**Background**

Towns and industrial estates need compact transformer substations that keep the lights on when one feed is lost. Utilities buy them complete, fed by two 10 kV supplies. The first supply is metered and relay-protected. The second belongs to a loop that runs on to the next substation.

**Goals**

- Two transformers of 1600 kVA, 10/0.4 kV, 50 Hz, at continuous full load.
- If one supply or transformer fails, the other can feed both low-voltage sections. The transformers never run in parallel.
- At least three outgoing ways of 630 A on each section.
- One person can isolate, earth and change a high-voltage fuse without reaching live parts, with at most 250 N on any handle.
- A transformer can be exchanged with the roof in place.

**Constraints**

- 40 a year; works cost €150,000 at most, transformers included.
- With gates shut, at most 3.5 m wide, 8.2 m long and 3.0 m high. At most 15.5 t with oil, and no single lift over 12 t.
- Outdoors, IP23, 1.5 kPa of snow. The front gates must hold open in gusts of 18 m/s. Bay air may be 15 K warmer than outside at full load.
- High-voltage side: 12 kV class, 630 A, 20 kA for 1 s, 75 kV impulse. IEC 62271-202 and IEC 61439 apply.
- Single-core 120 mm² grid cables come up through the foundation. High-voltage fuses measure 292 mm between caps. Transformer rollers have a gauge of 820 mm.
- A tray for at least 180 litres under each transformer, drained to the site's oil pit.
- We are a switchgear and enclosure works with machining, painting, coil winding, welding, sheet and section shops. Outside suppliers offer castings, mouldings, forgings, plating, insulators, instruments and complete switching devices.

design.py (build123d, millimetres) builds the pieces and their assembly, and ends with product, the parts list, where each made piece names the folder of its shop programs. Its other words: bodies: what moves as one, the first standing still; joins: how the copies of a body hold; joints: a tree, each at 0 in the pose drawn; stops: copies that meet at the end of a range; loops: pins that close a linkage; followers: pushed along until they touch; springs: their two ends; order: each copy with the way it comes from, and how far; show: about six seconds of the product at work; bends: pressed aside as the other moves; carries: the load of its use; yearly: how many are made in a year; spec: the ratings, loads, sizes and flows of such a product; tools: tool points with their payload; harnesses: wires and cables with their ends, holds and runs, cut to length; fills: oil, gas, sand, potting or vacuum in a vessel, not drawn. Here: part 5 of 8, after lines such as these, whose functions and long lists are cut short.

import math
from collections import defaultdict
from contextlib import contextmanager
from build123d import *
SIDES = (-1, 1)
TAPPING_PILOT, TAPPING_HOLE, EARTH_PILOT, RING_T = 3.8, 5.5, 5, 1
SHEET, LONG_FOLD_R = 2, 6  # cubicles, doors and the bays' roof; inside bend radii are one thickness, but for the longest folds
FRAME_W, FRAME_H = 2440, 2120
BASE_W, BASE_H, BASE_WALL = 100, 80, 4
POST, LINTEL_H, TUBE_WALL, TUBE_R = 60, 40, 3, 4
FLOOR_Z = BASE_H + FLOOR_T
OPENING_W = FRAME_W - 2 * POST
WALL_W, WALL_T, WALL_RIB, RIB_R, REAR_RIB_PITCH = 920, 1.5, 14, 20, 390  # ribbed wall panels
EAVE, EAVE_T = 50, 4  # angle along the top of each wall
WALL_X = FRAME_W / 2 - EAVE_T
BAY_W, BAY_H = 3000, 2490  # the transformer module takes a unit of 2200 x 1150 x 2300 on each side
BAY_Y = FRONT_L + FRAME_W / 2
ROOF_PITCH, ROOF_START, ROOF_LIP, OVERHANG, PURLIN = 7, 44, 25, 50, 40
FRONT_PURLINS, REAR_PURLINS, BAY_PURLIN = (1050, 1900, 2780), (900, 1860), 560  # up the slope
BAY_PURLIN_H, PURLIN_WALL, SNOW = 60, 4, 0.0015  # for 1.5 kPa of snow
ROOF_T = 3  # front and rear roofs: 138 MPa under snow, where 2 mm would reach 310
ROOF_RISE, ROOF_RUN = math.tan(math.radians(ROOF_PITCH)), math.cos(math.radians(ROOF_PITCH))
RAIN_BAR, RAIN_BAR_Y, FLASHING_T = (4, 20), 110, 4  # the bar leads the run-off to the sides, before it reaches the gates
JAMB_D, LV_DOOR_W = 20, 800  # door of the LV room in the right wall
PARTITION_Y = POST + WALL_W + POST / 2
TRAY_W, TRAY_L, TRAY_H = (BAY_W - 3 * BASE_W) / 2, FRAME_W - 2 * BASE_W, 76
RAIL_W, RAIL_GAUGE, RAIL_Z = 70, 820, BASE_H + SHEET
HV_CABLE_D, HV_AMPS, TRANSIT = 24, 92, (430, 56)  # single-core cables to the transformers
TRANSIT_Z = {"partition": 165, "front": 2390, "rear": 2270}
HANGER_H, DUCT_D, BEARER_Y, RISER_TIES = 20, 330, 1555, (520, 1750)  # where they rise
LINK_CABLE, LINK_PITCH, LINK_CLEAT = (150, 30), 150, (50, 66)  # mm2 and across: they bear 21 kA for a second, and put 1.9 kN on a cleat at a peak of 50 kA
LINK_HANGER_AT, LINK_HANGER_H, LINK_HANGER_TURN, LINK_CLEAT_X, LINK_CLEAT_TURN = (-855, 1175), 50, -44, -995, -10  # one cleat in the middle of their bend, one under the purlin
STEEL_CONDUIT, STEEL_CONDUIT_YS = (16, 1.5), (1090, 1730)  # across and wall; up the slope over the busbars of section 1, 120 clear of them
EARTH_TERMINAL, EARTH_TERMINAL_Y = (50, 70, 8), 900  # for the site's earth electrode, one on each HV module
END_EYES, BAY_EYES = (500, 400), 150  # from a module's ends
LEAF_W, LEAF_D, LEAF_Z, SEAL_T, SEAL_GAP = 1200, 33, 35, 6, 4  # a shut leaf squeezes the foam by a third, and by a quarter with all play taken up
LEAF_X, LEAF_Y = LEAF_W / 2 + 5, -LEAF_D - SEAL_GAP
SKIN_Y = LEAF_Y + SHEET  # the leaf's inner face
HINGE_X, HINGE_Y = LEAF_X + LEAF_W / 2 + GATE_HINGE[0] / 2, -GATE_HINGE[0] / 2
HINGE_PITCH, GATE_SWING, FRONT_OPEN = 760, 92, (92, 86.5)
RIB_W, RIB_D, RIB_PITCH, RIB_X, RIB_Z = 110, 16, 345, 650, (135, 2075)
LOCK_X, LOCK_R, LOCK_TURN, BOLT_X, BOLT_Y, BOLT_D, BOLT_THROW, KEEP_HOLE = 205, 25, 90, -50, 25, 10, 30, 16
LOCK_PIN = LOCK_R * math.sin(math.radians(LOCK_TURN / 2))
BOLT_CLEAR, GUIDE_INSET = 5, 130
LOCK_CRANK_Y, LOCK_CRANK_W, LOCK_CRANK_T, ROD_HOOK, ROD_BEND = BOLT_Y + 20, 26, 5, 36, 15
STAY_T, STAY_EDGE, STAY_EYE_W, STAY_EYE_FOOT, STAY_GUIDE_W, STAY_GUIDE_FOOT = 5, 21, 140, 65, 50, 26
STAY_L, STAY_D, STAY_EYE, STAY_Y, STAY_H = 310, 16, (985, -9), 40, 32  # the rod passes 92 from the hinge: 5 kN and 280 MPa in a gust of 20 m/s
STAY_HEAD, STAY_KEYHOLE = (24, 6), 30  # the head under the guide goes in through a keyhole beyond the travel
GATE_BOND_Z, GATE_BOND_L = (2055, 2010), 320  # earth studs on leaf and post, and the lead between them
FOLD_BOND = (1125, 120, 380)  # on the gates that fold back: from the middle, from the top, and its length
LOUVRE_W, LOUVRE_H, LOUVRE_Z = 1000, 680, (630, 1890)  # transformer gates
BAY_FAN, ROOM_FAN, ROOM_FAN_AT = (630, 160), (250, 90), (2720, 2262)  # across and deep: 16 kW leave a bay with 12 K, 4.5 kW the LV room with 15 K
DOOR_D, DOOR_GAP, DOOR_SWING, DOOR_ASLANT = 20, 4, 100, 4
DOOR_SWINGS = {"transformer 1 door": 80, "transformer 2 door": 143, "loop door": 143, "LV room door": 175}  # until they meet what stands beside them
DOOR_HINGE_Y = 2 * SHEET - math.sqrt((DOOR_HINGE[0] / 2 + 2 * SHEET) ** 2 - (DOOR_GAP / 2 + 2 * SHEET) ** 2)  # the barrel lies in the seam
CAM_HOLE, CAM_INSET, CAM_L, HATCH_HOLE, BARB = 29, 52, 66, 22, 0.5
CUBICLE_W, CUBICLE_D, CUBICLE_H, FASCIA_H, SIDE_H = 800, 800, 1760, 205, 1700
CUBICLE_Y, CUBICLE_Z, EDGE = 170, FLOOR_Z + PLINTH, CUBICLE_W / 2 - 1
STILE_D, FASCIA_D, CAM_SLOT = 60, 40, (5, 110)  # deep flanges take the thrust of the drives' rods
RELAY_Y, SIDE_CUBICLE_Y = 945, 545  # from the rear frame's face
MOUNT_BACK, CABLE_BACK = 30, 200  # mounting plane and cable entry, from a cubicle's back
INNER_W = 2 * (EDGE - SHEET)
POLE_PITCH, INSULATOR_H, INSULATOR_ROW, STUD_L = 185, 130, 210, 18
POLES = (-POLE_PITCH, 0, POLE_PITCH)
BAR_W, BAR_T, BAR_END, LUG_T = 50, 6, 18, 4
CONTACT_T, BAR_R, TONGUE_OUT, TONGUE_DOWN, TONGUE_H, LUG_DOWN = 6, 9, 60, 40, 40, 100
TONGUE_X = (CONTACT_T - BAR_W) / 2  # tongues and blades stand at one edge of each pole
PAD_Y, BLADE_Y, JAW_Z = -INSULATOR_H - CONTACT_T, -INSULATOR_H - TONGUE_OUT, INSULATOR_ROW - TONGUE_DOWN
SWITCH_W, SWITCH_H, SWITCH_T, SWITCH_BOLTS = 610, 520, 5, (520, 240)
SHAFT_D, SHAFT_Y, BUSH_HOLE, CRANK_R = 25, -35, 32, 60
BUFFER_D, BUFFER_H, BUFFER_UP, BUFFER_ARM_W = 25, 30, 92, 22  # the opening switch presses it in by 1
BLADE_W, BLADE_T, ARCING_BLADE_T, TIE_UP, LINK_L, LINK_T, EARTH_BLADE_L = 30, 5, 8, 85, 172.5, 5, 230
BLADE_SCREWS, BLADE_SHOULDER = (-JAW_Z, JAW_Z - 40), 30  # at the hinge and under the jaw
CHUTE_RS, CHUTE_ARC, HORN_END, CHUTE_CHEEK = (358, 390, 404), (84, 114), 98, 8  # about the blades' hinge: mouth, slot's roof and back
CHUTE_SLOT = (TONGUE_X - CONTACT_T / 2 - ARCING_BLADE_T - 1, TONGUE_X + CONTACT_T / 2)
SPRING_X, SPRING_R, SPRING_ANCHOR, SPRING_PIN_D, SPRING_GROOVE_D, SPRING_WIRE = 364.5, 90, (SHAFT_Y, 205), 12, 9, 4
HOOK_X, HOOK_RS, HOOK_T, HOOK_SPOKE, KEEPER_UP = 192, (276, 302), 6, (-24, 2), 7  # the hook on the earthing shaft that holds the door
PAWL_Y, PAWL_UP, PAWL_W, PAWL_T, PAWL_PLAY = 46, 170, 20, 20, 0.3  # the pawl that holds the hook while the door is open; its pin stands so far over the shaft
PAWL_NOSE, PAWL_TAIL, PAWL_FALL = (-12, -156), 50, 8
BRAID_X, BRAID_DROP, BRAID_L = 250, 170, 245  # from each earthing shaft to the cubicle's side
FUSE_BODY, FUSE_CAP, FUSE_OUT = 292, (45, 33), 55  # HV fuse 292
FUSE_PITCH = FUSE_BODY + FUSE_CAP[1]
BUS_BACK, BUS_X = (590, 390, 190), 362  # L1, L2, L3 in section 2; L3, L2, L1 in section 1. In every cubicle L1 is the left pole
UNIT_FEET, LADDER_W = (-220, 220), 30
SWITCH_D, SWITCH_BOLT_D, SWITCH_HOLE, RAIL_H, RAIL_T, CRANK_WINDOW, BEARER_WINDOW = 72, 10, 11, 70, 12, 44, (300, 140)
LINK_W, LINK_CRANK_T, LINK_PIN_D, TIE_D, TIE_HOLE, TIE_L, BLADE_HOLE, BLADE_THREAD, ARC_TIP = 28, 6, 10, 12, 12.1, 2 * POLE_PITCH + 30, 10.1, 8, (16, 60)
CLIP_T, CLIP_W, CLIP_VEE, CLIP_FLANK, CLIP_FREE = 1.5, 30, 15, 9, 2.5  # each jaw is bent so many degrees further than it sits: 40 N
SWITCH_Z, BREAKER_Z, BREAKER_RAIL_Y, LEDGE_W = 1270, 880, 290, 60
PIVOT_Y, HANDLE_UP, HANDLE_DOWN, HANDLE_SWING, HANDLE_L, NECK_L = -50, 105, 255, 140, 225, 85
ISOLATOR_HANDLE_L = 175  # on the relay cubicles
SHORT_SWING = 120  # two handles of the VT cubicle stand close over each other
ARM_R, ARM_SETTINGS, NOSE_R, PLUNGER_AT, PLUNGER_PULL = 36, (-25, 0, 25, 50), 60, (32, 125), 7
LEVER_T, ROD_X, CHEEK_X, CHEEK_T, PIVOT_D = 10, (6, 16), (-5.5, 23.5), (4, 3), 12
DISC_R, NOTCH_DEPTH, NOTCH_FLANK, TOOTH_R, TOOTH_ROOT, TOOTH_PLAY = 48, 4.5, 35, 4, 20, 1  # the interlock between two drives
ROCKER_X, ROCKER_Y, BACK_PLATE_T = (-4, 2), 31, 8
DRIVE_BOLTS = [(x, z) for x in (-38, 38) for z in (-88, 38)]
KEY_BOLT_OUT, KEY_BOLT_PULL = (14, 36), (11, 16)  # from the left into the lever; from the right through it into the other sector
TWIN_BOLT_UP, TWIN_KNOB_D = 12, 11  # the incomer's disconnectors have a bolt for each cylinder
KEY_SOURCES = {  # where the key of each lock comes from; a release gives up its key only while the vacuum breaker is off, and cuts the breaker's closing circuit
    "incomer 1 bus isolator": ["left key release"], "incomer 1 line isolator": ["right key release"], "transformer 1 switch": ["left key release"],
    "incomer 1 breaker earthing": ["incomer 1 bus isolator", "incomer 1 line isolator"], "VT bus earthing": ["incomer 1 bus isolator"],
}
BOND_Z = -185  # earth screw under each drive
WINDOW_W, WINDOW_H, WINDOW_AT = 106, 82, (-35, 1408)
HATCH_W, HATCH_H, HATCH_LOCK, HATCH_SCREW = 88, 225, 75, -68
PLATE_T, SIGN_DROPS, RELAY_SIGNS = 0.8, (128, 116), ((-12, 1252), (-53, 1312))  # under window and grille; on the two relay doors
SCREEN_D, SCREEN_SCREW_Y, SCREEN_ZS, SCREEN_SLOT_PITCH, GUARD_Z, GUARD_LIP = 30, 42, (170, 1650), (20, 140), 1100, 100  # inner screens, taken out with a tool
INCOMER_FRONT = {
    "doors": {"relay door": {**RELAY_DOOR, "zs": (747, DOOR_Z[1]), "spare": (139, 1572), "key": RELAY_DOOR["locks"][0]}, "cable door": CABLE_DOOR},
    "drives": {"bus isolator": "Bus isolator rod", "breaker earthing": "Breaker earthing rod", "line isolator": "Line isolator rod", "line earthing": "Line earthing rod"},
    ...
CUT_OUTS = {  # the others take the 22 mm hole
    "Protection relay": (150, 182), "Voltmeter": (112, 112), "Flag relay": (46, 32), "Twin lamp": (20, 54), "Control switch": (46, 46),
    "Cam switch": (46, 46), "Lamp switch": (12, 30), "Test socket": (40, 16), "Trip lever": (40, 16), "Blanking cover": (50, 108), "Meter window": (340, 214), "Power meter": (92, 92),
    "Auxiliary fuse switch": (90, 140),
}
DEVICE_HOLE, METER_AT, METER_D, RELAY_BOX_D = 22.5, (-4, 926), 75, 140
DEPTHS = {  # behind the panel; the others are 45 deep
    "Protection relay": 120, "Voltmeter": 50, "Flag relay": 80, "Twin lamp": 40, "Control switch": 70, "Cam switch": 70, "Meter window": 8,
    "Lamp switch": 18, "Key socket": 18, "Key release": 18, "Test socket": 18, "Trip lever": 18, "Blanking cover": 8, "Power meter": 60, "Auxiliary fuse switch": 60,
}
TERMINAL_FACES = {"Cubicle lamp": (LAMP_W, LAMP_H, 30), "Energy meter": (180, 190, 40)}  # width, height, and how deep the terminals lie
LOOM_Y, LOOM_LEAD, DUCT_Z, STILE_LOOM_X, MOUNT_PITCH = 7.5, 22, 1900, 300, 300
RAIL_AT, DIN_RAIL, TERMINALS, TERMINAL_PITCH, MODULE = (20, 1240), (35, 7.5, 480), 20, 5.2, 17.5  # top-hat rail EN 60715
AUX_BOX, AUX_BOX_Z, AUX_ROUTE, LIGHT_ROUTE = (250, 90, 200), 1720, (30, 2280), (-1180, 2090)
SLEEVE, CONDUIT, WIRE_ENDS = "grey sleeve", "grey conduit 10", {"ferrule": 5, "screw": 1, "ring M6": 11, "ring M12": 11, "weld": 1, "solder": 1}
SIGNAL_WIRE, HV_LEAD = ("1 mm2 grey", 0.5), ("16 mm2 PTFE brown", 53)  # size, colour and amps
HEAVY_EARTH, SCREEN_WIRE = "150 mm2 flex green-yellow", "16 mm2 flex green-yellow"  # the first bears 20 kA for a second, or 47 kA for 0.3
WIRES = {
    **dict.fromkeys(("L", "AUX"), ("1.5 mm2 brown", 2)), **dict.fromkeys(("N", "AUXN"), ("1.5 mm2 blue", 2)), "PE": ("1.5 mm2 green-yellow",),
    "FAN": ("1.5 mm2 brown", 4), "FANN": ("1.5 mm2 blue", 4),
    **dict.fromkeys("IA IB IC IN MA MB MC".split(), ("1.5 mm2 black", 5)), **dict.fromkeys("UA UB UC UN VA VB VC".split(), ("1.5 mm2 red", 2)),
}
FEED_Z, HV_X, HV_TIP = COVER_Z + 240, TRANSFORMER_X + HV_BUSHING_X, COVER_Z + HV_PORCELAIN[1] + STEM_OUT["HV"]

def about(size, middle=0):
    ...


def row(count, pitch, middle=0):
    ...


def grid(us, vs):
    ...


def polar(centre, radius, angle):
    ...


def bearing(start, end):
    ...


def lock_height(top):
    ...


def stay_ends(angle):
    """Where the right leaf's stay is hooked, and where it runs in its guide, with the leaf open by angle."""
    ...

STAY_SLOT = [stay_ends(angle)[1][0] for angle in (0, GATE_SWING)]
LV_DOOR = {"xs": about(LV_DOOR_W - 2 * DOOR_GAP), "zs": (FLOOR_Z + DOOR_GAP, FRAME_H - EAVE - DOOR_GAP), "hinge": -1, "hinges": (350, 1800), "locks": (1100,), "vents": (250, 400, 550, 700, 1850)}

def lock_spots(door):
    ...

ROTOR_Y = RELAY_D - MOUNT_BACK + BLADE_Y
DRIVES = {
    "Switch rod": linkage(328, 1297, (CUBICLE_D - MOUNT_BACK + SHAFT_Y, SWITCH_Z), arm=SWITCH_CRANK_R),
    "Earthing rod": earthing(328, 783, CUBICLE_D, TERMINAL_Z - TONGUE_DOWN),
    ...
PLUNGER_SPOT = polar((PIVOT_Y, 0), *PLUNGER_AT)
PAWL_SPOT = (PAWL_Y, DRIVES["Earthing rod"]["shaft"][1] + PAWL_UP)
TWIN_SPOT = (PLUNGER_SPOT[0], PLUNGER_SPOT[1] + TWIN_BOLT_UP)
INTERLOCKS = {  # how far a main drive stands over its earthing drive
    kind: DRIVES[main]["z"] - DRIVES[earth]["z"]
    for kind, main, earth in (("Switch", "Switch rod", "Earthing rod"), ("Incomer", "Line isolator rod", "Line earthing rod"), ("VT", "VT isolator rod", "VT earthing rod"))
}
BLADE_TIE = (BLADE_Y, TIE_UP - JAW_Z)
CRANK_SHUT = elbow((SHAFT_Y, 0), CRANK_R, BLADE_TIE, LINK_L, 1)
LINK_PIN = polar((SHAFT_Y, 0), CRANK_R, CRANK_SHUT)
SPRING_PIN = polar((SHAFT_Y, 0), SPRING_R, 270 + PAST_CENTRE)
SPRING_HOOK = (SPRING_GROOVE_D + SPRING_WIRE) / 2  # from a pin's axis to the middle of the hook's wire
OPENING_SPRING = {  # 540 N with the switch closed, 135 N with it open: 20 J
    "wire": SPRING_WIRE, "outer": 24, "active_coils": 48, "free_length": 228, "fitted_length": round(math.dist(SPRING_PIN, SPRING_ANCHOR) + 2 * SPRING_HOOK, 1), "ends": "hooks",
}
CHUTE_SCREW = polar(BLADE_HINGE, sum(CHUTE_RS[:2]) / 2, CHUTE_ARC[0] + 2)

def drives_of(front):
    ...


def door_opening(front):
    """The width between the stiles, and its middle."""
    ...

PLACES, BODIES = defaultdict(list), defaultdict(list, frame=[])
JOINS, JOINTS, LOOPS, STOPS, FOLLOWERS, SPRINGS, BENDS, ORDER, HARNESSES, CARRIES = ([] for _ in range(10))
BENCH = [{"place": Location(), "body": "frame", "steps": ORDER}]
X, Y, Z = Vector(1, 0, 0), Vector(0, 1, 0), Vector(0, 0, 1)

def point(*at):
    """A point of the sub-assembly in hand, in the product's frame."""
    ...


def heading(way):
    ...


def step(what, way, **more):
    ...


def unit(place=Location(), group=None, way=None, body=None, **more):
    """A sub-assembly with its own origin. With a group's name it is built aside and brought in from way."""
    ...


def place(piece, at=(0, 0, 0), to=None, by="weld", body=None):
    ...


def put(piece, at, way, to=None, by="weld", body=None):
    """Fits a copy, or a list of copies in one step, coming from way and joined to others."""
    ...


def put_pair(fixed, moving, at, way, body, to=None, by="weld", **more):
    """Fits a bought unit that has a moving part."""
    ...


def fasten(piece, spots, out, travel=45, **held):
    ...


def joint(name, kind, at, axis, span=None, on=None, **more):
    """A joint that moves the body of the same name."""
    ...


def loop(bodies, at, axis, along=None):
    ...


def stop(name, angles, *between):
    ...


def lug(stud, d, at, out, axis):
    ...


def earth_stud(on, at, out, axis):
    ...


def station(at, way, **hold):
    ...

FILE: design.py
def welded(on, at, out, **more):  # earth leads end in a crimped lug, and that is welded on
    return {"on": on, "by": "weld", "at": point(*at), "out": heading(out.normalized()), **more}


def earth_lead(name, start, length, bow, end, wire="6 mm2 flex grey", after=None):
    HARNESSES.append({
        "name": f"{name} earth lead", "after": after or start["on"], "ends": {"a": start, "b": {"after": after or end["on"], **end}},
        "runs": [["a", length, point(*bow), "b"]], "wires": [["PE", "a.1", "b.1", wire]],
    })

class Loom:
    """A harness of single wires, dressed by hand. Each net is looped from one terminal on to the next that has it."""

    def __init__(self, name, after=None, cover=SLEEVE, wire=None):
        self.ends, self.holds, self.runs, self.wires, self.last, self.cover, self.wire = {}, {}, [], [], {}, cover, wire
        HARNESSES.append({"name": name, **({"after": after} if after else {}), "ends": self.ends, "holds": self.holds, "runs": self.runs, "wires": self.wires})

    def connect(self, end, nets):
        key = f"x{len(self.ends) + 1}"
        self.ends[key] = end
        for pin, net in enumerate(nets.split(), 1):
            if net in self.last:
                self.wires.append([net, self.last[net], f"{key}.{pin}", *(self.wire or WIRES.get(net.rstrip("0123456789"), SIGNAL_WIRE))])
            self.last[net] = f"{key}.{pin}"
        return key

    def end(self, on, at, out, nets, across=X, **when):
        return self.connect({"on": on, "by": "ferrule", "at": point(*at), "out": heading(out), "row": heading(across), "pitch": TERMINAL_PITCH, **when}, nets)

    def earth(self, net, terminal, to="PE"):
        """Earths a secondary winding, from the last terminal of its net."""
        self.wires.append([f"{net}>{to}", self.last[net], terminal, *WIRES[to]])

    def hold(self, at, along, on=None, by="glue", **how):
        """An adhesive mount on a copy, a tie, or a loose breakout."""
        key = f"h{len(self.holds) + 1}"
        self.holds[key] = {**({"by": by, "on": on} if on else {}), **how, "at": point(*at), "along": heading(along)}
        return key

    def run(self, *via, cover=None, slack=0, duct=None):
        """Leads the wires through ends, holds and corners in turn."""
        spots = [{**self.ends, **self.holds}[v]["at"] if isinstance(v, str) else point(*v) for v in via]
        fixed = [k for k, v in enumerate(via) if isinstance(v, str)]
        way, cover = [via[0]], cover or self.cover
        for a, b in zip(fixed, fixed[1:]):
            legs = [Vector(there) - Vector(here) for here, there in zip(spots[a:b], spots[a + 1 :])]
            bends = [math.radians(leg.get_angle(onward)) for leg, onward in zip(legs, legs[1:])]
            saved = (35 if cover == CONDUIT else 7) * sum(2 * math.tan(bend / 2) - bend for bend in bends)
            length = sum(leg.length for leg in legs) - saved - sum(WIRE_ENDS[self.ends[key]["by"]] for key in (via[a], via[b]) if key in self.ends)
            way += [round(length) + slack, *spots[a + 1 : b], via[b]]
        self.runs.append({"via": way, "dressed": not slack, **({"cover": cover} if cover else {}), **({"in": duct} if duct else {})})
        return via[-1]

    def spur(self, panel, line, along, devices, on_bench=False):
        """Gathers devices (copy, x, z, nets) into a bundle on the back of their panel, which runs along X at the height line, or along Z there. Gives the start of its way on."""
        across, way, last, lift = Z if along.X else X, [], None, LOOM_Y
        for copy, x, z, nets in sorted(devices, key=lambda device: Vector(device[1], 0, device[2]).dot(along)):
            kind, middle = copy.rpartition("-")[0], Vector(x, 0, z)
            size = TERMINAL_FACES.get(kind) or (*(side - 0.4 for side in CUT_OUTS.get(kind, (DEVICE_HOLE,) * 2)), DEPTHS.get(kind, 45) - 10)
            out = across * math.copysign(1, line - middle.dot(across))
            foot = along * middle.dot(along) + across * line
            seat, lift = foot + Y * lift - along * LOOM_LEAD, max(lift, LOOM_Y + 2.5 * (len(nets.split()) // 9))
            when = {"after": copy} if on_bench else {}
            if DEPTHS.get(kind, 45) < DOOR_D:  # shallow ones are wired from behind
                stub = [self.end(copy, middle + Y * DEPTHS[kind], Y, nets, along, **when), *(spot + Y * (DEPTHS[kind] + 25) for spot in (middle, foot)), foot + Y * lift]
            else:
                stub = [self.end(copy, middle + out * size[across == Z] / 2 + Y * size[2], out, nets, along, **when), foot + Y * size[2], foot + Y * lift]
            if foot == last and not way[1:]:
                stub = [self.run(*stub, *way)]
            elif way:
                fork = self.run(*stub, self.hold(stub[-1] + along * LOOM_LEAD, along))
                mount = [self.hold(seat, along, panel, **({"after": panel} if on_bench else {}))] if (foot - last).length > 5 * LOOM_LEAD - 15 else []
                stub = [self.run(*way, *mount, fork)]
            way, last = stub, foot
        return way


def turn(at, rx=0, ry=0, rz=0):
    return Location(at, (rx, ry, rz))


def swung(centre, rx=0, ry=0, rz=0):
    return turn(centre, rx, ry, rz) * Pos(-Vector(centre))


def base_frame(length, beam):
    """Two sills, length apart, mitred to two beams."""
    first = put("Sill", (0, 0, 0), Z * 100)
    beams = put(beam, [turn((s * FRAME_W / 2, length / 2, 0), rz=s * 90) for s in SIDES], Z * 100, first)
    return [first, put("Sill", turn((0, length, 0), rz=180), Z * 100, beams)], beams


def door_frame(sill, beams, pieces, top):
    posts = [put(post, turn((s * FRAME_W / 2, POST / 2, 0), rz=90 + s * 90), Z * 100, [sill, beam]) for s, beam, post in zip(SIDES, beams, pieces)]
    return {"sill": sill, "posts": posts, "lintel": put("Lintel", (0, 0, top), Z * 100, posts)}


def module_frame(length, beam, post, top, crosses, first=None, member="Cross member"):
    sills, beams = base_frame(length, beam)
    members = put(member, [(0, y, 0) for y in crosses], Z * 100, beams)
    near = door_frame(sills[0], beams, (first or post, post), top)
    with unit(turn((0, length, 0), rz=180)):
        far = door_frame(sills[1], beams[::-1], (post, post), top)
    return {"beams": beams, "members": members, "near": near, "far": far}


def fit_eaves(module, length, eave, top):
    corners = zip(SIDES, module["near"]["posts"], module["far"]["posts"][::-1], module["walls"])
    module["eaves"] = [put(eave, turn((s * FRAME_W / 2, length / 2, top), rz=s * 90) * Rot(0, 180, 0), Z * 100, [near, far, *walls]) for s, near, far, walls in corners]


def end_module(name, length, crosses):
    """The shell of an HV module; the front one also holds the LV room, with a door in its right wall."""
    module = module_frame(length, f"{name} base beam", "Post", FRAME_H, crosses, name == "Front" and "Switch post")
    module["floor"] = put(f"{name} floor", (0, 0, BASE_H), [Z * 20, Y * -length], [*module["beams"], module["near"]["sill"], module["members"][0]])
    bays = [("Access wall", [length / 2]), ("Rear wall", [length / 2])]
    if name == "Front":
        module["lv floor"] = put("LV floor", (0, 0, BASE_H), Z * 2400, [*module["beams"], module["far"]["sill"], *module["members"][1:]])
        bays = [("Wide wall panel", [length / 2]), ("Wall panel", about(2 * WALL_W, length / 2))]
        module["jambs"] = put("Jamb", [turn((WALL_X, y, 0), rz=90) for y in about(LV_DOOR_W + POST, length / 2)], X * 100, module["beams"][1])
        partition = put("HV partition", (0, PARTITION_Y, 0), Z * FRAME_H, [module["floor"], module["jambs"][0]])
        fasten("Grommet", [(LIGHT_ROUTE[0], PARTITION_Y, LIGHT_ROUTE[1])], Y, 20)
        module["duct"] = put("Cable duct", (0, PARTITION_Y + SHEET, 0), Y * 200, partition)
        module["transit"] = put("Cable transit", (0, PARTITION_Y, TRANSIT_Z["partition"]), Y * -50, partition, "glue")
    module["walls"] = [[put(panel, turn((s * WALL_X, y, 0), rz=s * 90), [X * s * 50, Z * FRAME_H], beam) for y in ys] for s, (panel, ys), beam in zip(SIDES, bays, module["beams"])]
    for s, beam in zip(SIDES, module["beams"]):
        put("Lifting lug", [turn((s * FRAME_W / 2, y, BASE_H / 2), rz=s * 90) for y in (END_EYES[0], length - END_EYES[1])], X * s * 100, beam)
    put("Earth terminal", turn((-FRAME_W / 2, EARTH_TERMINAL_Y, BASE_H / 2), rz=-90), X * -100, module["beams"][0])
    return module


def cable_hanger(purlin, slope, x, y, depth=PURLIN):
    """Gives the stations of three cables that run up the slope under a purlin."""
    with unit(slope * Pos(x, y, -depth)):
        hanger = put("Cable hanger", (0, 0, 0), Y * 100, purlin)
        return [station((pole, 0, -HANGER_H - HV_CABLE_D / 2 - 1), Y, tie=hanger) for pole in POLES]


def link_cleat(seat, carrier):
    """Gives the stations of the three link cables in it."""
    with unit(seat):
        cleat = put("Link cleat", (0, 0, 0), X * 100, carrier)
        return [station((x, 0, -LINK_CLEAT[1] / 2), -Y, by=cleat) for x in row(3, LINK_PITCH)]


ROOF_SLOPE = turn((0, ROOF_START, FRAME_H), rx=ROOF_PITCH)


def end_roof(name, module, length, purlins, cable_x=None):
    with unit(group=f"{name.lower()} roof", way=Z * 700):
        fit_eaves(module, length, f"{name} eave", FRAME_H)
        pieces = (f"{name} roof cheek", "Fan cheek" if name == "Front" else f"{name} roof cheek")
        cheeks = [put(piece, (s * (WALL_X - SHEET / 2), 0, 0), Z * 400, eave) for s, piece, eave in zip(SIDES, pieces, module["eaves"])]
        if name == "Front":
            module["fan"] = put("Room fan", turn((WALL_X, *ROOM_FAN_AT), rz=90), X * 200, cheeks[1])
        bars = put("Purlin", [ROOF_SLOPE * Pos(0, y, -PURLIN) for y in purlins], Z * 400, cheeks)
        CARRIES.append({"on": bars, "newtons": round(SNOW * FRAME_W * length, -2)})
        if cable_x:
            module["hanger"] = cable_hanger(bars[-2], ROOF_SLOPE, cable_x, purlins[-2])
        module["roof"] = put(f"{name} roof", ROOF_SLOPE * Pos(0, 0, ROOF_T), Z * 400, [*cheeks, *bars, module["near"]["lintel"]])
        put("Rain bar", ROOF_SLOPE * Pos(0, RAIN_BAR_Y, ROOF_T), Z * 100, module["roof"])
        if not cable_x:
            put("Bus screen", (0, RELAY_Y + 2 * SHEET, 0), Y * 300, module["fronts"])
            module["conduit"] = put("Steel conduit", ROOF_SLOPE * Pos(-AUX_ROUTE[0], 0, -STEEL_CONDUIT[0] / 2), Z * -100, module["roof"])
            in_bend = ROOF_SLOPE * turn((*LINK_HANGER_AT, 0), rz=LINK_HANGER_TURN)
            hanger = put("Link hanger", in_bend, Z * -100, module["roof"])
            module["cleats"] = [link_cleat(in_bend * Pos(0, 0, -LINK_HANGER_H), hanger), link_cleat(ROOF_SLOPE * turn((LINK_CLEAT_X, purlins[0], -PURLIN), rz=LINK_CLEAT_TURN), bars[0])]


def bay_module():
    """The transformer module, seen from its right pair of gates."""
    module = module_frame(BAY_W, "Bay base beam", "Bay post", BAY_H, [BAY_W / 2], member="Middle beam")
    module["rails"] = []
    for s, y, frame in zip(SIDES, about(TRAY_W + BASE_W, BAY_W / 2), (module["near"], module["far"])):
        tray = put("Oil tray", turn((0, y, 0), rx=90), Z * 2600, [*module["beams"], *module["members"], frame["sill"]])
        module["rails"].append(put("Transformer rail", [turn((x, y, RAIL_Z - RAIL_W), rz=s * 90) for x in about(RAIL_GAUGE)], Z * 2600, [tray, *module["members"], frame["sill"]]))
        put("Oil gully", (0, y, 0), Z * 100, tray)
    module["partition"] = put("Bay partition", (0, (BAY_W - WALL_RIB) / 2, 0), Z * 2600, module["members"])
    module["walls"] = [put(wall, [turn((s * WALL_X, BAY_W / 2, 0), rz=s * 90)], Z * 2600, beam) for s, wall, beam in zip(SIDES, ("Bar wall", "Cable wall"), module["beams"])]
    fit_eaves(module, BAY_W, "Bay eave", BAY_H)
    for s, beam in zip(SIDES, module["beams"]):
        put("Pad eye", [turn((s * FRAME_W / 2, y, BASE_H / 2), rz=s * 90) for y in (BAY_EYES, BAY_W - BAY_EYES)], X * s * 100, beam)
    return module


def bay_roof(module):
    with unit(Pos(0, BAY_Y, BAY_H), "bay roof", Z * 400):
        gables = [put("Gable", (s * (BAY_W / 2 - EAVE_T - SHEET / 2), 0, 0), Z * 200, module[end]["lintel"]) for s, end in zip(SIDES, ("far", "near"))]
        run, sheets, module["hangers"] = FRAME_W / 2 + OVERHANG, [], []
        ridge = (run - PURLIN / 2 + TUBE_R) * ROOF_RISE - TUBE_R / ROOF_RUN + TUBE_R
        bars = [put("Bay purlin", (0, 0, ridge - BAY_PURLIN_H), Z * 200, gables)]
        for angle in (0, 180):
            slope = Rot(0, 0, angle) * turn((0, -run, 0), rx=ROOF_PITCH)
            bars.append(put("Bay purlin", slope * Pos(0, BAY_PURLIN, -BAY_PURLIN_H), Z * 200, gables))
            module["hangers"].append(cable_hanger(bars[-1], slope, -HV_X, BAY_PURLIN, BAY_PURLIN_H))
            sheets.append(put("Bay roof", slope * Pos(0, 0, SHEET), Z * 200, [*gables, bars[0], bars[-1], *sheets]))
    CARRIES.append({"on": bars, "newtons": round(SNOW * FRAME_W * BAY_W, -2)})


def gate_lock(name, leaf, top, rod):
    """A key turns a crank, whose two rods shoot into lintel and sill."""
    gate, reach = BENCH[-1]["body"], lock_height(top) - FLOOR_Z - GUIDE_INSET
    with unit(Pos(LOCK_X, 0, lock_height(top))):
        put("Lock boss", (0, 0, 0), Y * 100, leaf)
        washer = put("Lock washer", (0, 0, 0), Y * -50)
        spindle = put("Lock spindle", (0, 0, 0), Y * -130, body=name)
        joint(name, "hinge", (0, 0, 0), -Y, (0, LOCK_TURN), holds_by=[washer, spindle])
        for end, angle in (("upper", 0), ("lower", 180)):
            with unit(Rot(0, angle, 0)):
                pin = (LOCK_PIN, BOLT_Y, -LOCK_PIN)
                put("Rod guide", (LOCK_PIN, SKIN_Y, reach), Y * 100, leaf)
                put(rod, pin, [Z * -170, Y * 100], body=f"{name} {end} rod")
                joint(f"{name} {end} rod", "hinge", (pin[0], LOCK_CRANK_Y + 2, pin[2]), Y, on=name)
                loop([f"{name} {end} rod", gate], (LOCK_PIN, BOLT_Y, reach), Y, along=Z)
        put("Lock crank", turn((0, LOCK_CRANK_Y, 0), ry=LOCK_TURN / 2), Y * 60, spindle, body=name)


def gate_stay(gate, s, angle, floor):
    """A rod from the leaf runs in a slot on the floor, whose end stops the leaf."""
    eye, foot = ((s * x, y, FLOOR_Z + STAY_H) for x, y in stay_ends(angle))
    keyhole = s * (STAY_SLOT[0] - STAY_KEYHOLE)
    with unit(group=f"{gate} stay", way=[Z * 30, X * -s * 200]):
        guide = put("Stay guide", turn(((keyhole + s * STAY_SLOT[1]) / 2, *foot[1:]), rz=90 - s * 90), Z * 200, floor)
        rod = put("Stay rod", turn(eye, rz=bearing(eye, foot)), [X * (keyhole - foot[0]), Z * 50], body=f"{gate} stay")
    put("Lock nut M16", turn((*eye[:2], eye[2] - STAY_T - 0.5), rx=180), [Z * -25, X * -s * 200], body=f"{gate} stay")
    joint(f"{gate} stay", "hinge", eye, Z, on=gate)
    loop(["frame", f"{gate} stay"], foot, Z, along=X)
    stop(gate, [GATE_SWING - angle], rod, guide)


def gates(name, frame, angles, swing, fan_side=0):
    """Two leaves on a door frame, each open by its angle, with bolts and lock rods drawn back. Those of a bay have louvres, and one of them a fan."""
    bay = bool(fan_side)
    top, kind, stayed = *((BAY_H, "Bay ") if bay else (FRAME_H, "")), swing == GATE_SWING
    heights, shut = row(3, HINGE_PITCH, lock_height(top))[:: 1 if stayed else 2], not any(angles)
    for s, post in zip(SIDES, frame["posts"]):
        put("Gate hinge pin", [turn((s * HINGE_X, HINGE_Y, z), rz=90) for z in heights], Y * -50, post)
    studs = {s: earth_stud(post, (s * OPENING_W / 2, POST / 2, GATE_BOND_Z[1]), -Y * 0.5 - Z, X * -s) for s, post in zip(SIDES, frame["posts"]) if stayed}
    seal = put(f"{kind}gate seal".capitalize(), (0, 0, 0), Y * -50, [*frame["posts"], frame["sill"], frame["lintel"]], "glue")
    for s, hand, angle, post in zip(SIDES, ("left", "right"), angles, frame["posts"]):
        gate, hinge = f"{name} {hand} gate", (s * HINGE_X, HINGE_Y)
        joint(gate, "hinge", (*hinge, heights[0]), Z * s, (-angle, swing - angle), after=shut and s < 0 and {f"{name} right gate": GATE_SWING}, lifts_off=True)
        hung_open = {"turn": {"at": point(*hinge, 0), "axis": heading(Z * s), "angle": GATE_SWING}} if shut else {}
        with unit(swung((*hinge, 0), rz=s * angle), gate, [Z * 52, Y * -200], gate, **hung_open):
            leaf = put(f"{hand} {kind}leaf".capitalize(), (s * LEAF_X, LEAF_Y, 0), Y * -100)
            put("Gate hinge socket", [turn((*hinge, z), rz=90 + s * 90) for z in heights], X * s * 50, leaf)
            if bay:
                put("Louvre", [(s * LEAF_X, LEAF_Y, z) for z in LOUVRE_Z[: 1 + (s != fan_side)]], Y * -100, leaf)
            if s == fan_side:
                frame["fan"] = put("Fan louvre", (s * LEAF_X, LEAF_Y + LEAF_D + SHEET, LOUVRE_Z[1]), Y * -300, leaf), leaf, post
            if stayed:
                put("Stay eye", (s * STAY_EYE[0], STAY_EYE[1], FLOOR_Z + STAY_H), Y * 100, leaf)
                ribs = put("Leaf rib", [(s * x, SKIN_Y, 0) for x in row(3, RIB_PITCH, RIB_X)], Y * 100, leaf)
                bond = earth_stud(ribs[-1], (s * (RIB_X + RIB_PITCH), SKIN_Y + RIB_D, GATE_BOND_Z[0]), X * s * 0.5 - Z, Y)
            else:
                bond = welded(leaf, (s * FOLD_BOND[0], SKIN_Y, top - FOLD_BOND[1]), Y - Z)
            if s > 0:
                put(f"{kind}cover strip".capitalize(), (0, LEAF_Y, 0), Y * -50, leaf)
                gate_lock(f"{name} lock", leaf, top, f"{kind}lock rod".capitalize())
            else:
                for end, z, way in (("upper", top - LINTEL_H - BOLT_CLEAR, 1), ("lower", FLOOR_Z + BOLT_CLEAR, -1))[bay:]:  # a bay gate's head is out of reach
                    bolt = f"{name} {end} bolt"
                    pair = put_pair("Shoot bolt case", "Shoot bolt", turn((BOLT_X, 0, z), ry=90 - way * 90), Y * 100, bolt, leaf)
                    joint(bolt, "slide", (BOLT_X, BOLT_Y, z), Z * way, (0, BOLT_THROW), holds_by=pair)
        stop(gate, [-angle], leaf, seal)
        if stayed:
            gate_stay(gate, s, angle, frame["floor"])
            earth_lead(gate, bond, GATE_BOND_L, (s * (OPENING_W / 2 - 15), -POST, GATE_BOND_Z[1] - 60), studs[s])
        else:
            (x, _, length), z = FOLD_BOND, top - FOLD_BOND[1]
            on_post = welded(post, (s * OPENING_W / 2, POST / 3, z - 60), X * -s - Z)
            earth_lead(gate, bond, length, (s * x, 40 if shut else -POST, z - 190), on_post, after=f"@{gate}")


@contextmanager
def flush_door(name, piece, door, stile, screened=False, **first):
    """A pan door on two bullet hinges, held by cam locks. What it carries is fitted before it is hung; before a screen so are its locks, and it goes in cams first."""
    s, hand = door["hinge"], "Right" if door["hinge"] > 0 else "Door"
    spots = [(door["xs"][s > 0] + s * DOOR_GAP / 2, DOOR_HINGE_Y, z) for z in door["hinges"]]
    locks = {f"{name} lock {k + 1}": spot for k, spot in enumerate(lock_spots(door))}
    joint(name, "hinge", spots[0], Z * s, (0, DOOR_SWINGS.get(name, DOOR_SWING)), after={**first, **{lock: LOCK_TURN for lock in locks}})

    def fit_locks():
        for lock, (x, z) in locks.items():
            spot, unlocked = turn((x, 0, z), ry=90 + s * 90), {"at": point(x, 0, z), "axis": heading(Y * -s), "angle": LOCK_TURN}
            pair = put_pair("Cam lock barrel", "Plug with key" if z == door.get("key") else "Cam lock plug", spot, Y * 80, lock, leaf, turn=unlocked)
            joint(lock, "hinge", (x, 0, z), Y * -s, (0, LOCK_TURN), holds_by=pair)

    across, out = polar((0, 0), CAM_L / 3, -DOOR_ASLANT)
    aslant = {"at": point(door["xs"][s < 0] - s * (DOOR_GAP + SHEET / 2), DOOR_D + 1.5, 0), "axis": heading(Z * -s), "angle": DOOR_ASLANT}
    with unit(group=name, body=name, **({"way": [Vector(s * across, out), Y * -300], "turn": aslant} if screened else {"way": Y * -300})):
        leaf = put(piece, (0, 0, 0), Y * -100)
        put(f"{hand} hinge socket", spots, Y * -50, leaf)
        put(f"{hand} hinge pin", spots, [Z * -35, Y * -50], stile, body="frame")
        yield leaf
        if screened:
            fit_locks()
    if not screened:
        with unit(body=name):
            fit_locks()


def lv_room_door(jamb):
    x, z = LV_DOOR["xs"][0], LV_DOOR["hinges"][1] - 150
    with flush_door("LV room door", "LV room door", LV_DOOR, jamb) as leaf:
        bond = welded(leaf, (x + 80, SHEET, z), Y - Z)
    earth_lead("LV room door", bond, GATE_BOND_L, (x + 40, 50, z - 170), welded(jamb, (x - DOOR_GAP - 15, JAMB_D, z - 60), Y - Z), after="@LV room door")


def on_poles(y, z, beside=0):
    return [(x + beside, y, z) for x in POLES]


def pole_bolts(y, z):
    return fasten("Bar bolt", on_poles(y, z), -Y, 30)


def insulator_row(z, piece="Post insulator"):
    fasten(piece, on_poles(0, z), -Y, 100)


def cable_lugs(spots, axis, out):
    """Bolted lugs, their barrels set up from the pad."""
    palms = [Vector(spot) + axis * LUG_T for spot in spots]
    return [lug(bolt, 12, palm, out * 10 + axis, axis) for bolt, palm in zip(fasten("Bar bolt", palms, axis, 30), palms)]


def terminal_lugs(y, z, lean):
    """The lugs on the tails of three terminals whose backs lie on y."""
    lugs = cable_lugs(on_poles(y - CONTACT_T, z - LUG_DOWN), -Y, lean - Z)
    fasten("Nut M12", on_poles(y, z - LUG_DOWN), Y, 30)
    return lugs


def fuses(piece, top):
    """Three fuses in clips, the upper ones at the height top."""
    clips = []
    for z in (top, top - FUSE_PITCH):
        clips.append(put("Fuse clip", on_poles(PAD_Y, z), Y * -100))
        pole_bolts(PAD_Y - CLIP_T, z)
    for x, *pair in zip(POLES, *clips):
        put(piece, (x, PAD_Y - FUSE_OUT, top - FUSE_PITCH / 2), Y * -150, pair, "snap")  # the sprung jaws also clamp it


def drive_crank(name, drive, shaft, piece="Drive crank", by="weld"):
    joint(f"{name} shaft", "hinge", (0, 0, 0), X, on="frame")
    return put(piece, turn((drive["x"], 0, 0), rx=drive["cranks"]["shut" in drive]), X * math.copysign(100, drive["x"]), shaft, by, f"{name} shaft")


@contextmanager
def on_bearer(name, z, sides):
    """A switch that is built aside and bolted to a bearer."""
    with unit(Pos(0, 0, z)):
        put("Switch ladder" if z == SWITCH_Z else "Switch bearer", (0, SWITCH_T, 0), Y * 100, sides)
        with unit(group=name, way=Y * -1000):
            yield
        fasten("Bolt M10x16", [(x, 0, v) for x, v in grid(*map(about, SWITCH_BOLTS))], -Y)


def blade_pairs():
    """Springs on two shoulder screws press each pair onto its hinge tongue and its jaw."""
    inner = about(CONTACT_T, TONGUE_X)
    pairs = [put(piece, on_poles(BLADE_Y, 0, x), Y * -100) for piece, x in zip(("Arcing blade", "Switch blade"), about(CONTACT_T + BLADE_T, TONGUE_X))]
    put("Blade tie", (TONGUE_X, *BLADE_TIE), X * 600, pairs[0] + pairs[1], "glue")  # epoxy keeps it from creeping out; the holes carry the load
    put("Blade spacer", [turn(spot, ry=90) for spot in on_poles(BLADE_Y, BLADE_SCREWS[1], inner[0])], Y * -50)
    for z in BLADE_SCREWS:
        fasten("Contact spring", on_poles(BLADE_Y, z, inner[1] + BLADE_T), X)
        fasten("Blade screw", on_poles(BLADE_Y, z, inner[0]), X)


def load_switch(name, drive, sides):
    """Three cranks on the shaft swing three pairs of blades through insulating links."""
    tie, pin, shaft = BLADE_TIE, LINK_PIN, f"{name} shaft"
    with on_bearer(name, SWITCH_Z, sides):
        frame = put("Switch frame", (0, 0, 0), Y * -100)
        put("Stud strip", [Pos(0, SWITCH_T, z) * Rot(90, 0, 90) for z in about(2 * INSULATOR_ROW)], Y * 50, frame)
        put("Anchor pin", (0, *SPRING_ANCHOR), X * 50, frame)
        with unit(Pos(0, SHAFT_Y, 0)):
            for s in SIDES:
                fasten("Shaft bush", [(s * SWITCH_W / 2, 0, 0)], X * s, to=frame, by="snap")
            cranks = put("Link crank", [turn((x + TONGUE_X + math.copysign((LINK_T + LINK_CRANK_T) / 2 + 0.3, x), 0, 0), rx=CRANK_SHUT) for x in POLES], Y * -100, body=shaft)
            with unit(group=shaft, way=X * CUBICLE_W, body=shaft):  # its end is welded before it goes into the plastic bushes
                bell = drive_crank(name, drive, put("Switch shaft", (0, 0, 0), Z * 100, cranks), "Switch crank")
                put("Crank pin", (0, SPRING_PIN[0] - SHAFT_Y, SPRING_PIN[1]), X * 50, bell)
        for s, piece in zip(SIDES, ("Hinge contact", "Switch contact")):
            fasten("Post insulator", on_poles(0, s * INSULATOR_ROW), -Y, 100)
            put(piece, on_poles(-INSULATOR_H, s * INSULATOR_ROW), Y * -100)
        with unit(body=f"{name} links"):
            links = put("Blade link", [turn(spot, rx=bearing(pin, tie)) for spot in on_poles(*pin, TONGUE_X)], Y * -300)
            put("Link pin", (TONGUE_X, *pin), X * -600, links, "glue")  # retaining compound; the holes carry the load
        with unit(body=f"{name} blades"):
            blade_pairs()
        joint(f"{name} links", "hinge", (0, *pin), X, on=shaft)
        joint(f"{name} blades", "hinge", (0, BLADE_Y, -JAW_Z), X)
        loop([f"{name} links", f"{name} blades"], (0, *tie), X)
    BENDS.append([*fasten("Switch buffer", [(drive["x"], SWITCH_T, SWITCH_Z + BUFFER_UP)], -Y), bell])


def arc_chutes():
    with unit(Pos(0, -INSULATOR_H, SWITCH_Z + INSULATOR_ROW)):
        put("Arc chute", on_poles(0, 0), [Z * 80, Y * -300])
        fasten("Chute bolt", on_poles(*CHUTE_SCREW, CHUTE_SLOT[1] + CHUTE_CHEEK), X)


def opening_spring(name):
    """Closing stretches it and takes it past centre. Tipped back, it parts the contacts at about 1 m/s and throws the blades out of the chutes at 3, whatever the hand does."""
    slope = bearing(SPRING_PIN, SPRING_ANCHOR)
    ends = [(SPRING_X, *polar(SPRING_PIN, far - SPRING_HOOK, slope)) for far in (0, OPENING_SPRING["fitted_length"])]
    with unit(Pos(0, CUBICLE_D - MOUNT_BACK, SWITCH_Z)):
        spring = put("Opening spring", turn(ends[0], rx=slope - 90, rz=90), [X * 20, Vector(0, *polar((0, 0), 200, slope + 90))])
        SPRINGS.append({"copy": spring, "from": [f"{name} shaft", point(*ends[0])], "to": ["frame", point(*ends[1])]})


def isolator(name, drive, sides):
    with on_bearer(name, drive["shaft"][1], sides):
        _, rotor = put_pair("Isolator frame", "Isolator rotor", Location(), Y * -100, f"{name} shaft")
        with unit(Pos(0, BLADE_Y, 0)):
            drive_crank(name, drive, rotor, by="press")  # on the serrated end


def earthing_shaft(name, drive, sides, hooked):
    swing, tongue_x = drive["cranks"][1] - drive["cranks"][0], -TONGUE_X if drive["shut"] else TONGUE_X
    with unit(Pos(0, *drive["shaft"]), name, [Z * 40, Y * -800], f"{name} shaft"):
        shaft = put("Shaft", (0, 0, 0), Z * 100)
        put("Earthing comb", turn((tongue_x, 0, 0), rx=drive["shut"] + swing), X * CUBICLE_W, shaft, "solder")  # brazed with a torch
        if hooked:
            put("Door hook", (math.copysign(HOOK_X, drive["x"]), 0, 0), Y * -50, shaft)
        drive_crank(name, drive, shaft)
        for s, side in zip(SIDES, sides):
            put("Shaft plate", turn((s * INNER_W / 2, 0, 0), ry=-s * 90), X * s * 50, side, body="frame")
    with unit(Pos(0, *drive["shaft"])):
        s, out = -math.copysign(1, drive["x"]), Vector(0, *polar((0, 0), 1, 270 - swing / 2))
        on_shaft, on_side = welded(shaft, X * s * BRAID_X + out * SHAFT_D / 2, out + X * s * 2), welded(sides[s > 0], (s * INNER_W / 2, 0, -BRAID_DROP), Z * 2 - X * s)
        earth_lead(f"{name} shaft", on_side, BRAID_L, (s * (BRAID_X + 100), 0, -60), on_shaft, HEAVY_EARTH)


def bond_drive(name, bolt, spot, right):
    """A lead from the drive's lower left bolt to an earth screw on the door's side of the stile."""
    x = spot[0] if right else -spot[0]
    screw = fasten("Earth screw", [(x, -RING_T, BOND_Z)], -Y)[0]
    leaving, arriving, length, bow = (X * -4 - Z * 3, X * -3 + Z * 4, 105, 30) if right else (-Z, -X, 130, -10)
    earth_lead(name, lug(bolt, 8, spot, leaving, -Y), length, (spot[0] - bow, -10, (spot[2] + BOND_Z) / 2), lug(screw, 6, (x, 0, BOND_Z), arriving, -Y))


def catch(name, drive):
    """The pin that holds a drive's lever: its joint, how far it is pulled, and its side. A big key lock stands on the door's side."""
    if drive["keyed"]:
        s = 1 if drive["x"] < 0 else -1
        return f"{name} key lock", KEY_BOLT_PULL[s > 0], s
    if name in KEY_SOURCES:
        return f"{name} key lock", KEY_BOLT_PULL[0], -1
    return f"{name} plunger", PLUNGER_PULL, -1


def gives_key(name):
    return any(name in sources for sources in KEY_SOURCES.values())


def keys_for(name):
    """The moves that free the keys of a drive's lock."""
    moves = {}
    for source in KEY_SOURCES.get(name, ()):
        if source in KEY_SOURCES:
            moves.update({**thrown(source, drives_of(INCOMER_FRONT)[source.removeprefix("incomer 1 ")]), f"{source} open lock": KEY_BOLT_PULL[0]})
        else:
            moves[source] = LOCK_TURN
    return moves


def fit_catch(name, drive):
    lock, pull, s = catch(name, drive)
    if lock.endswith("plunger"):
        _, pin = put_pair("Plunger body", "Plunger pin", Pos(0, *PLUNGER_SPOT), X * -50, lock)
    else:
        kind = "Key lock" if s > 0 else "Short lock" if drive["keyed"] else "Twin lock" if gives_key(name) else "Slim lock"
        seat = turn((CHEEK_X[s > 0] + s * CHEEK_T[s > 0], *PLUNGER_SPOT), rz=90 - s * 90)
        pin = place(f"{kind} bolt", seat, body=lock)
        parts = [place(f"{kind} body", seat), pin]
        if gives_key(name):
            parts.append(place(f"{kind} bolt", seat * Pos(pull, 0, TWIN_BOLT_UP), body=f"{name} open lock"))
            joint(f"{name} open lock", "slide", (0, *TWIN_SPOT), X, (0, pull), after=thrown(name, drive))
        step(parts, X * s * 50)
    joint(lock, "slide", (0, *PLUNGER_SPOT), X * s, (0, pull), after=keys_for(name))
    return pin


def thrown(name, drive):
    """The moves that take a drive to its other end."""
    lock, pull, _ = catch(name, drive)
    return {**keys_for(name), lock: pull, f"{name} handle": drive["swing"] * (-1 if "shut" in drive else 1)}

def hand_drive(name, rod, drive, stile, knob, **first):
    """A lever between two cheeks, locked at both ends by a plunger or a key lock. Up closes; earthing drives stand down."""
    down, handle = "shut" in drive, f"{name} handle"
    kind, pin, tip = "Earthing" if down else "Drive", drive["pins"][down], polar(drive["shaft"], drive["arm"], drive["cranks"][down])
    pin, tip = ((y, z - drive["z"]) for y, z in (pin, tip))
    angle, span = (HANDLE_DOWN, (-drive["swing"], 0)) if down else (HANDLE_UP, (0, drive["swing"]))
    pose, (lock, pull, side) = turn((0, PIVOT_Y, 0), rx=angle), catch(name, drive)
    with unit(Pos(drive["x"], 0, drive["z"])):
        with unit(group=f"{name} drive", way=[Y * -NOTCH_DEPTH, (Vector(0, *pin) - Vector(0, *tip)) * 1.1]):
            put("Red drive sector" if rod == "Earthing rod" and drive["x"] < 0 else "Keep sector" if side > 0 else "Twin sector" if gives_key(name) else "Drive sector", (0, 0, 0), Y * -100)
            form = "short " if drive["swing"] == SHORT_SWING else "keyed " if name in KEY_SOURCES and (down or gives_key(name)) else ""
            lever = put(f"{form}{kind} lever".capitalize(), pose, X * 50, body=handle)
            short = drive["shaft"][0] == ROTOR_Y
            put("Isolator handle" if short else f"{kind} handle", pose, X * 50, lever, body=handle)
            put(knob, pose * Pos(0, short * (ISOLATOR_HANDLE_L - HANDLE_L), 0), Vector(0, *polar((0, 0), 60, angle)), body=handle)
            pivot = put("Drive pivot", (0, PIVOT_Y, 0), X * 60)
            link = put(rod, turn((0, *pin), rx=bearing(pin, tip)), X * 50, body=f"{name} rod")
            fasten("Rod screw", [(LEVER_T / 2, *pin)], X, body=handle)
            put("Lock sector" if side > 0 else "Drive cheek", (0, 0, 0), X * 50, pivot)
            bolt = fit_catch(name, drive)
        spots = [(x, -CHEEK_T[x > 0], z) for x, z in DRIVE_BOLTS]
        bond_drive(name, fasten("Bolt M8x16", spots, -Y, 20)[0], spots[0], drive["x"] > 0)
        through_door = [X * 21, Y * (drive["arm"] - 210), Z * -80, X * drive["x"] * -0.75, Y * -800]
        screw = put("Rod screw", turn((LEVER_T / 2, *tip), ry=90), through_door, body=f"{name} shaft")
        joint(handle, "hinge", (0, PIVOT_Y, 0), X, span, after={**first, **keys_for(name), lock: pull}, holds_by=[bolt, lever])
        joint(f"{name} rod", "hinge", (sum(ROD_X) / 2, *pin), X, on=handle)
        loop([f"{name} rod", f"{name} shaft"], (sum(ROD_X) / 2, *tip), X)
        stop(handle, span, lever, stile)
    return lever


def drive_stile(name, piece, front, s, side):
    """A stile with what is fitted behind it. Gives it and its rocker, if it has one."""
    spots, arm = [Vector(drive["x"], 0, drive["z"]) for drive in drives_of(front).values() if drive["x"] * s > 0], None
    with unit(group=f"{name} {piece.lower()}", way=Y * -100):
        upright = put(piece, (0, 0, 0), Y * -100, side)
        if len(spots) == 1:
            put("Drive back plate", spots[0], Y * 50)
        elif spots:
            with unit(Pos((spots[0] + spots[1]) / 2)):
                body = f"{name} {'right' if s > 0 else 'left'} interlock"
                put(f"{front['interlock']} interlock plate", (0, 0, 0), Y * 50)
                arm = body, put(f"{front['interlock']} rocker", (0, ROCKER_Y, 0), Y * 80, body=body)
                fasten("Shoulder screw", [(-LEVER_T / 2, ROCKER_Y, 0)], X)
                joint(body, "hinge", (0, ROCKER_Y, 0), X, (0, math.degrees(2 * (NOTCH_DEPTH + TOOTH_PLAY) / INTERLOCKS[front["interlock"]])))
    return upright, arm


def release_key(case, x, z):
    name = f"{'right' if x > 0 else 'left'} key release"
    key = place("Release key", (x, 0, z), body=name)
    joint(name, "hinge", (x, 0, z), Y, (0, LOCK_TURN), holds_by=[case, key])
    return key


def fit_devices(devices, panel, nets=None):
    """Snaps bought devices into the panel that each one's x leads to. Gives (copy, x, z, nets) for those that are wired."""
    wired = []
    for device, spots in devices.items():
        names = [place(device, (x, 0, z), panel(x), "snap") for x, z in spots]
        step(names + [release_key(case, *spot) for case, spot in zip(names, spots) if device == "Key release"], Y * -150)
        wired += [(name, *spot, pins) for name, spot, pins in zip(names, spots, (nets or {}).get(device, ()))]
    return wired


def stile_fittings(front, stiles, nets):
    """Sockets, lamp switch, and the hatch that carries the lamp, so that this is changed from outside."""
    x, z = front["hatch"]
    with unit(Pos(x, 0, z)):
        with unit(group=f"lamp hatch {len(PLACES['Lamp hatch']) + 1}", way=Y * -100):
            hatch = put("Lamp hatch", (0, 0, 0), Y * -50)
            lamp = put("Cubicle lamp", (0, 0, 0), Y * 50, hatch, "glue")
        put("Hatch lock", (0, 0, HATCH_LOCK), Y * -50, [hatch, stiles[x > 0]], "snap")
        fasten("Tapping screw", [(0, -SHEET, HATCH_SCREW)], -Y)
    switched = f"LAMP{len(PLACES['Cubicle lamp'])}"
    return [(lamp, x, z, f"{switched} N"), *fit_devices(front["fittings"], lambda x: stiles[x > 0], {**nets, "Lamp switch": [f"L {switched}"]})]


def cubicle_sides(piece, depth, high, plinths, under_bus=()):
    sides = put(piece, [turn((s * EDGE, (depth + DOOR_D) / 2, 0), rz=90 + s * 90) for s in SIDES], Z * 100, plinths)
    for s in under_bus:
        put("Bus strip", (s * BUS_X, depth - BUS_BACK[1], high - SHEET), X * s * -100, sides[s > 0])
    return sides


def cubicle_front(name, front, pieces, sides, earthing_knob="Black knob"):
    """Earthing shafts, stiles, rails, fascia and drives. Its weight keeps each rocker on the earthing lever."""
    drives, middle = drives_of(front), door_opening(front)[1]
    for part, drive in drives.items():
        if "shut" in drive:
            earthing_shaft(f"{name} {part}", drive, sides, "door" in front["doors"])
    stiles, arms = zip(*(drive_stile(name, piece, front, s, side) for s, piece, side in zip(SIDES, pieces, sides)))
    for rail in pieces[2:]:
        put(rail, (middle, 0, 0), Y * -100, stiles)
    fascia = put("Fascia", (0, 0, 0), Y * -100, stiles)
    opened = [{}, {}]
    for part, drive in drives.items():
        k, earths = drive["x"] > 0, "shut" in drive
        lever = hand_drive(f"{name} {part}", front["drives"][part], drive, stiles[k], earthing_knob if earths else "Black knob", **opened[k])
        opened[k] = thrown(f"{name} {part}", drive)
        if earths and arms[k]:
            FOLLOWERS.append({"joint": arms[k][0], "between": [arms[k][1], lever], "toward": -1})
    if "plate" in front:
        x, z = front["plate"]
        put("Rating plate", (x, 0, z), Y * -50, stiles[x > 0], "glue")
    return {"place": BENCH[-1]["place"], "sides": sides, "stiles": stiles, "fascia": fascia}


def fit_screen(front):
    (width, middle), (piece, screws) = door_opening(front), front["screen"]
    put(piece, (middle, STILE_D, 0), Y * -500)
    for s, z in screws:
        fasten("Tapping screw", [(middle + s * (width / 2 - SHEET), SCREEN_SCREW_Y, z)], X * -s)


def door_pawl(name, door, s, stile):
    flange = door["xs"][s > 0] + s * DOOR_GAP
    spot = (flange - s * (PAWL_T / 2 + PAWL_PLAY), *PAWL_SPOT)
    pawl = put("Door pawl", spot, Y * -100, body=name)
    put("Pawl pin", turn((flange, *PAWL_SPOT), rz=90 + s * 90), X * s * -50, stile)
    joint(name, "hinge", spot, X, (0, PAWL_FALL))
    return pawl


def window_door(name, piece, front, stiles):
    """Where the cubicle has drives, the door opens only after the switch is open and the earthing blades are shut, and they stay so until it is shut again."""
    door, s = front["doors"]["door"], -front["doors"]["door"]["hinge"]
    x, z = s * WINDOW_AT[0], WINDOW_AT[1]
    earthed = {move: to for part, drive in drives_of(front).items() for move, to in thrown(f"{name} {part}", drive).items()}
    fittings = stile_fittings(front, stiles, {"Key socket": ["L N"]})
    fit_screen(front)
    pawl = earthed and door_pawl(f"{name} door pawl", door, s, stiles[s > 0])
    with flush_door(f"{name} door", piece, door, stiles[s < 0], screened=True, **earthed) as leaf:
        seal = put("Window seal", (x, 0, z), Y * -50, leaf, "snap")
        put("Window pane", (x, 0, z), Y * -50, seal, "snap")
        put("Warning sign", (x, 0, z - SIGN_DROPS[0]), Y * -50, leaf, "glue")
    if earthed:
        FOLLOWERS.append({"joint": f"{name} door pawl", "between": [pawl, leaf], "toward": 1})
        put("Door keeper", turn((s * HOOK_X, 0, DRIVES["Earthing rod"]["shaft"][1] + KEEPER_UP), ry=90 - s * 90), [X * s * -60, Y * 60, Z * -900], leaf, body=f"{name} door")
    return fittings


def foot_bolts(y, z):
    return [(x, y, z - RAIL_T) for x in UNIT_FEET]


def droppers(y, z, poles=POLES):
    """Gives them in the order of the busbars, from the front."""
    names = [put(piece, (x, y, z), Z * 500) for piece, x in zip(("Long dropper", "Middle dropper", "Short dropper"), poles)]
    pole_bolts(y - BAR_T, z)
    return names
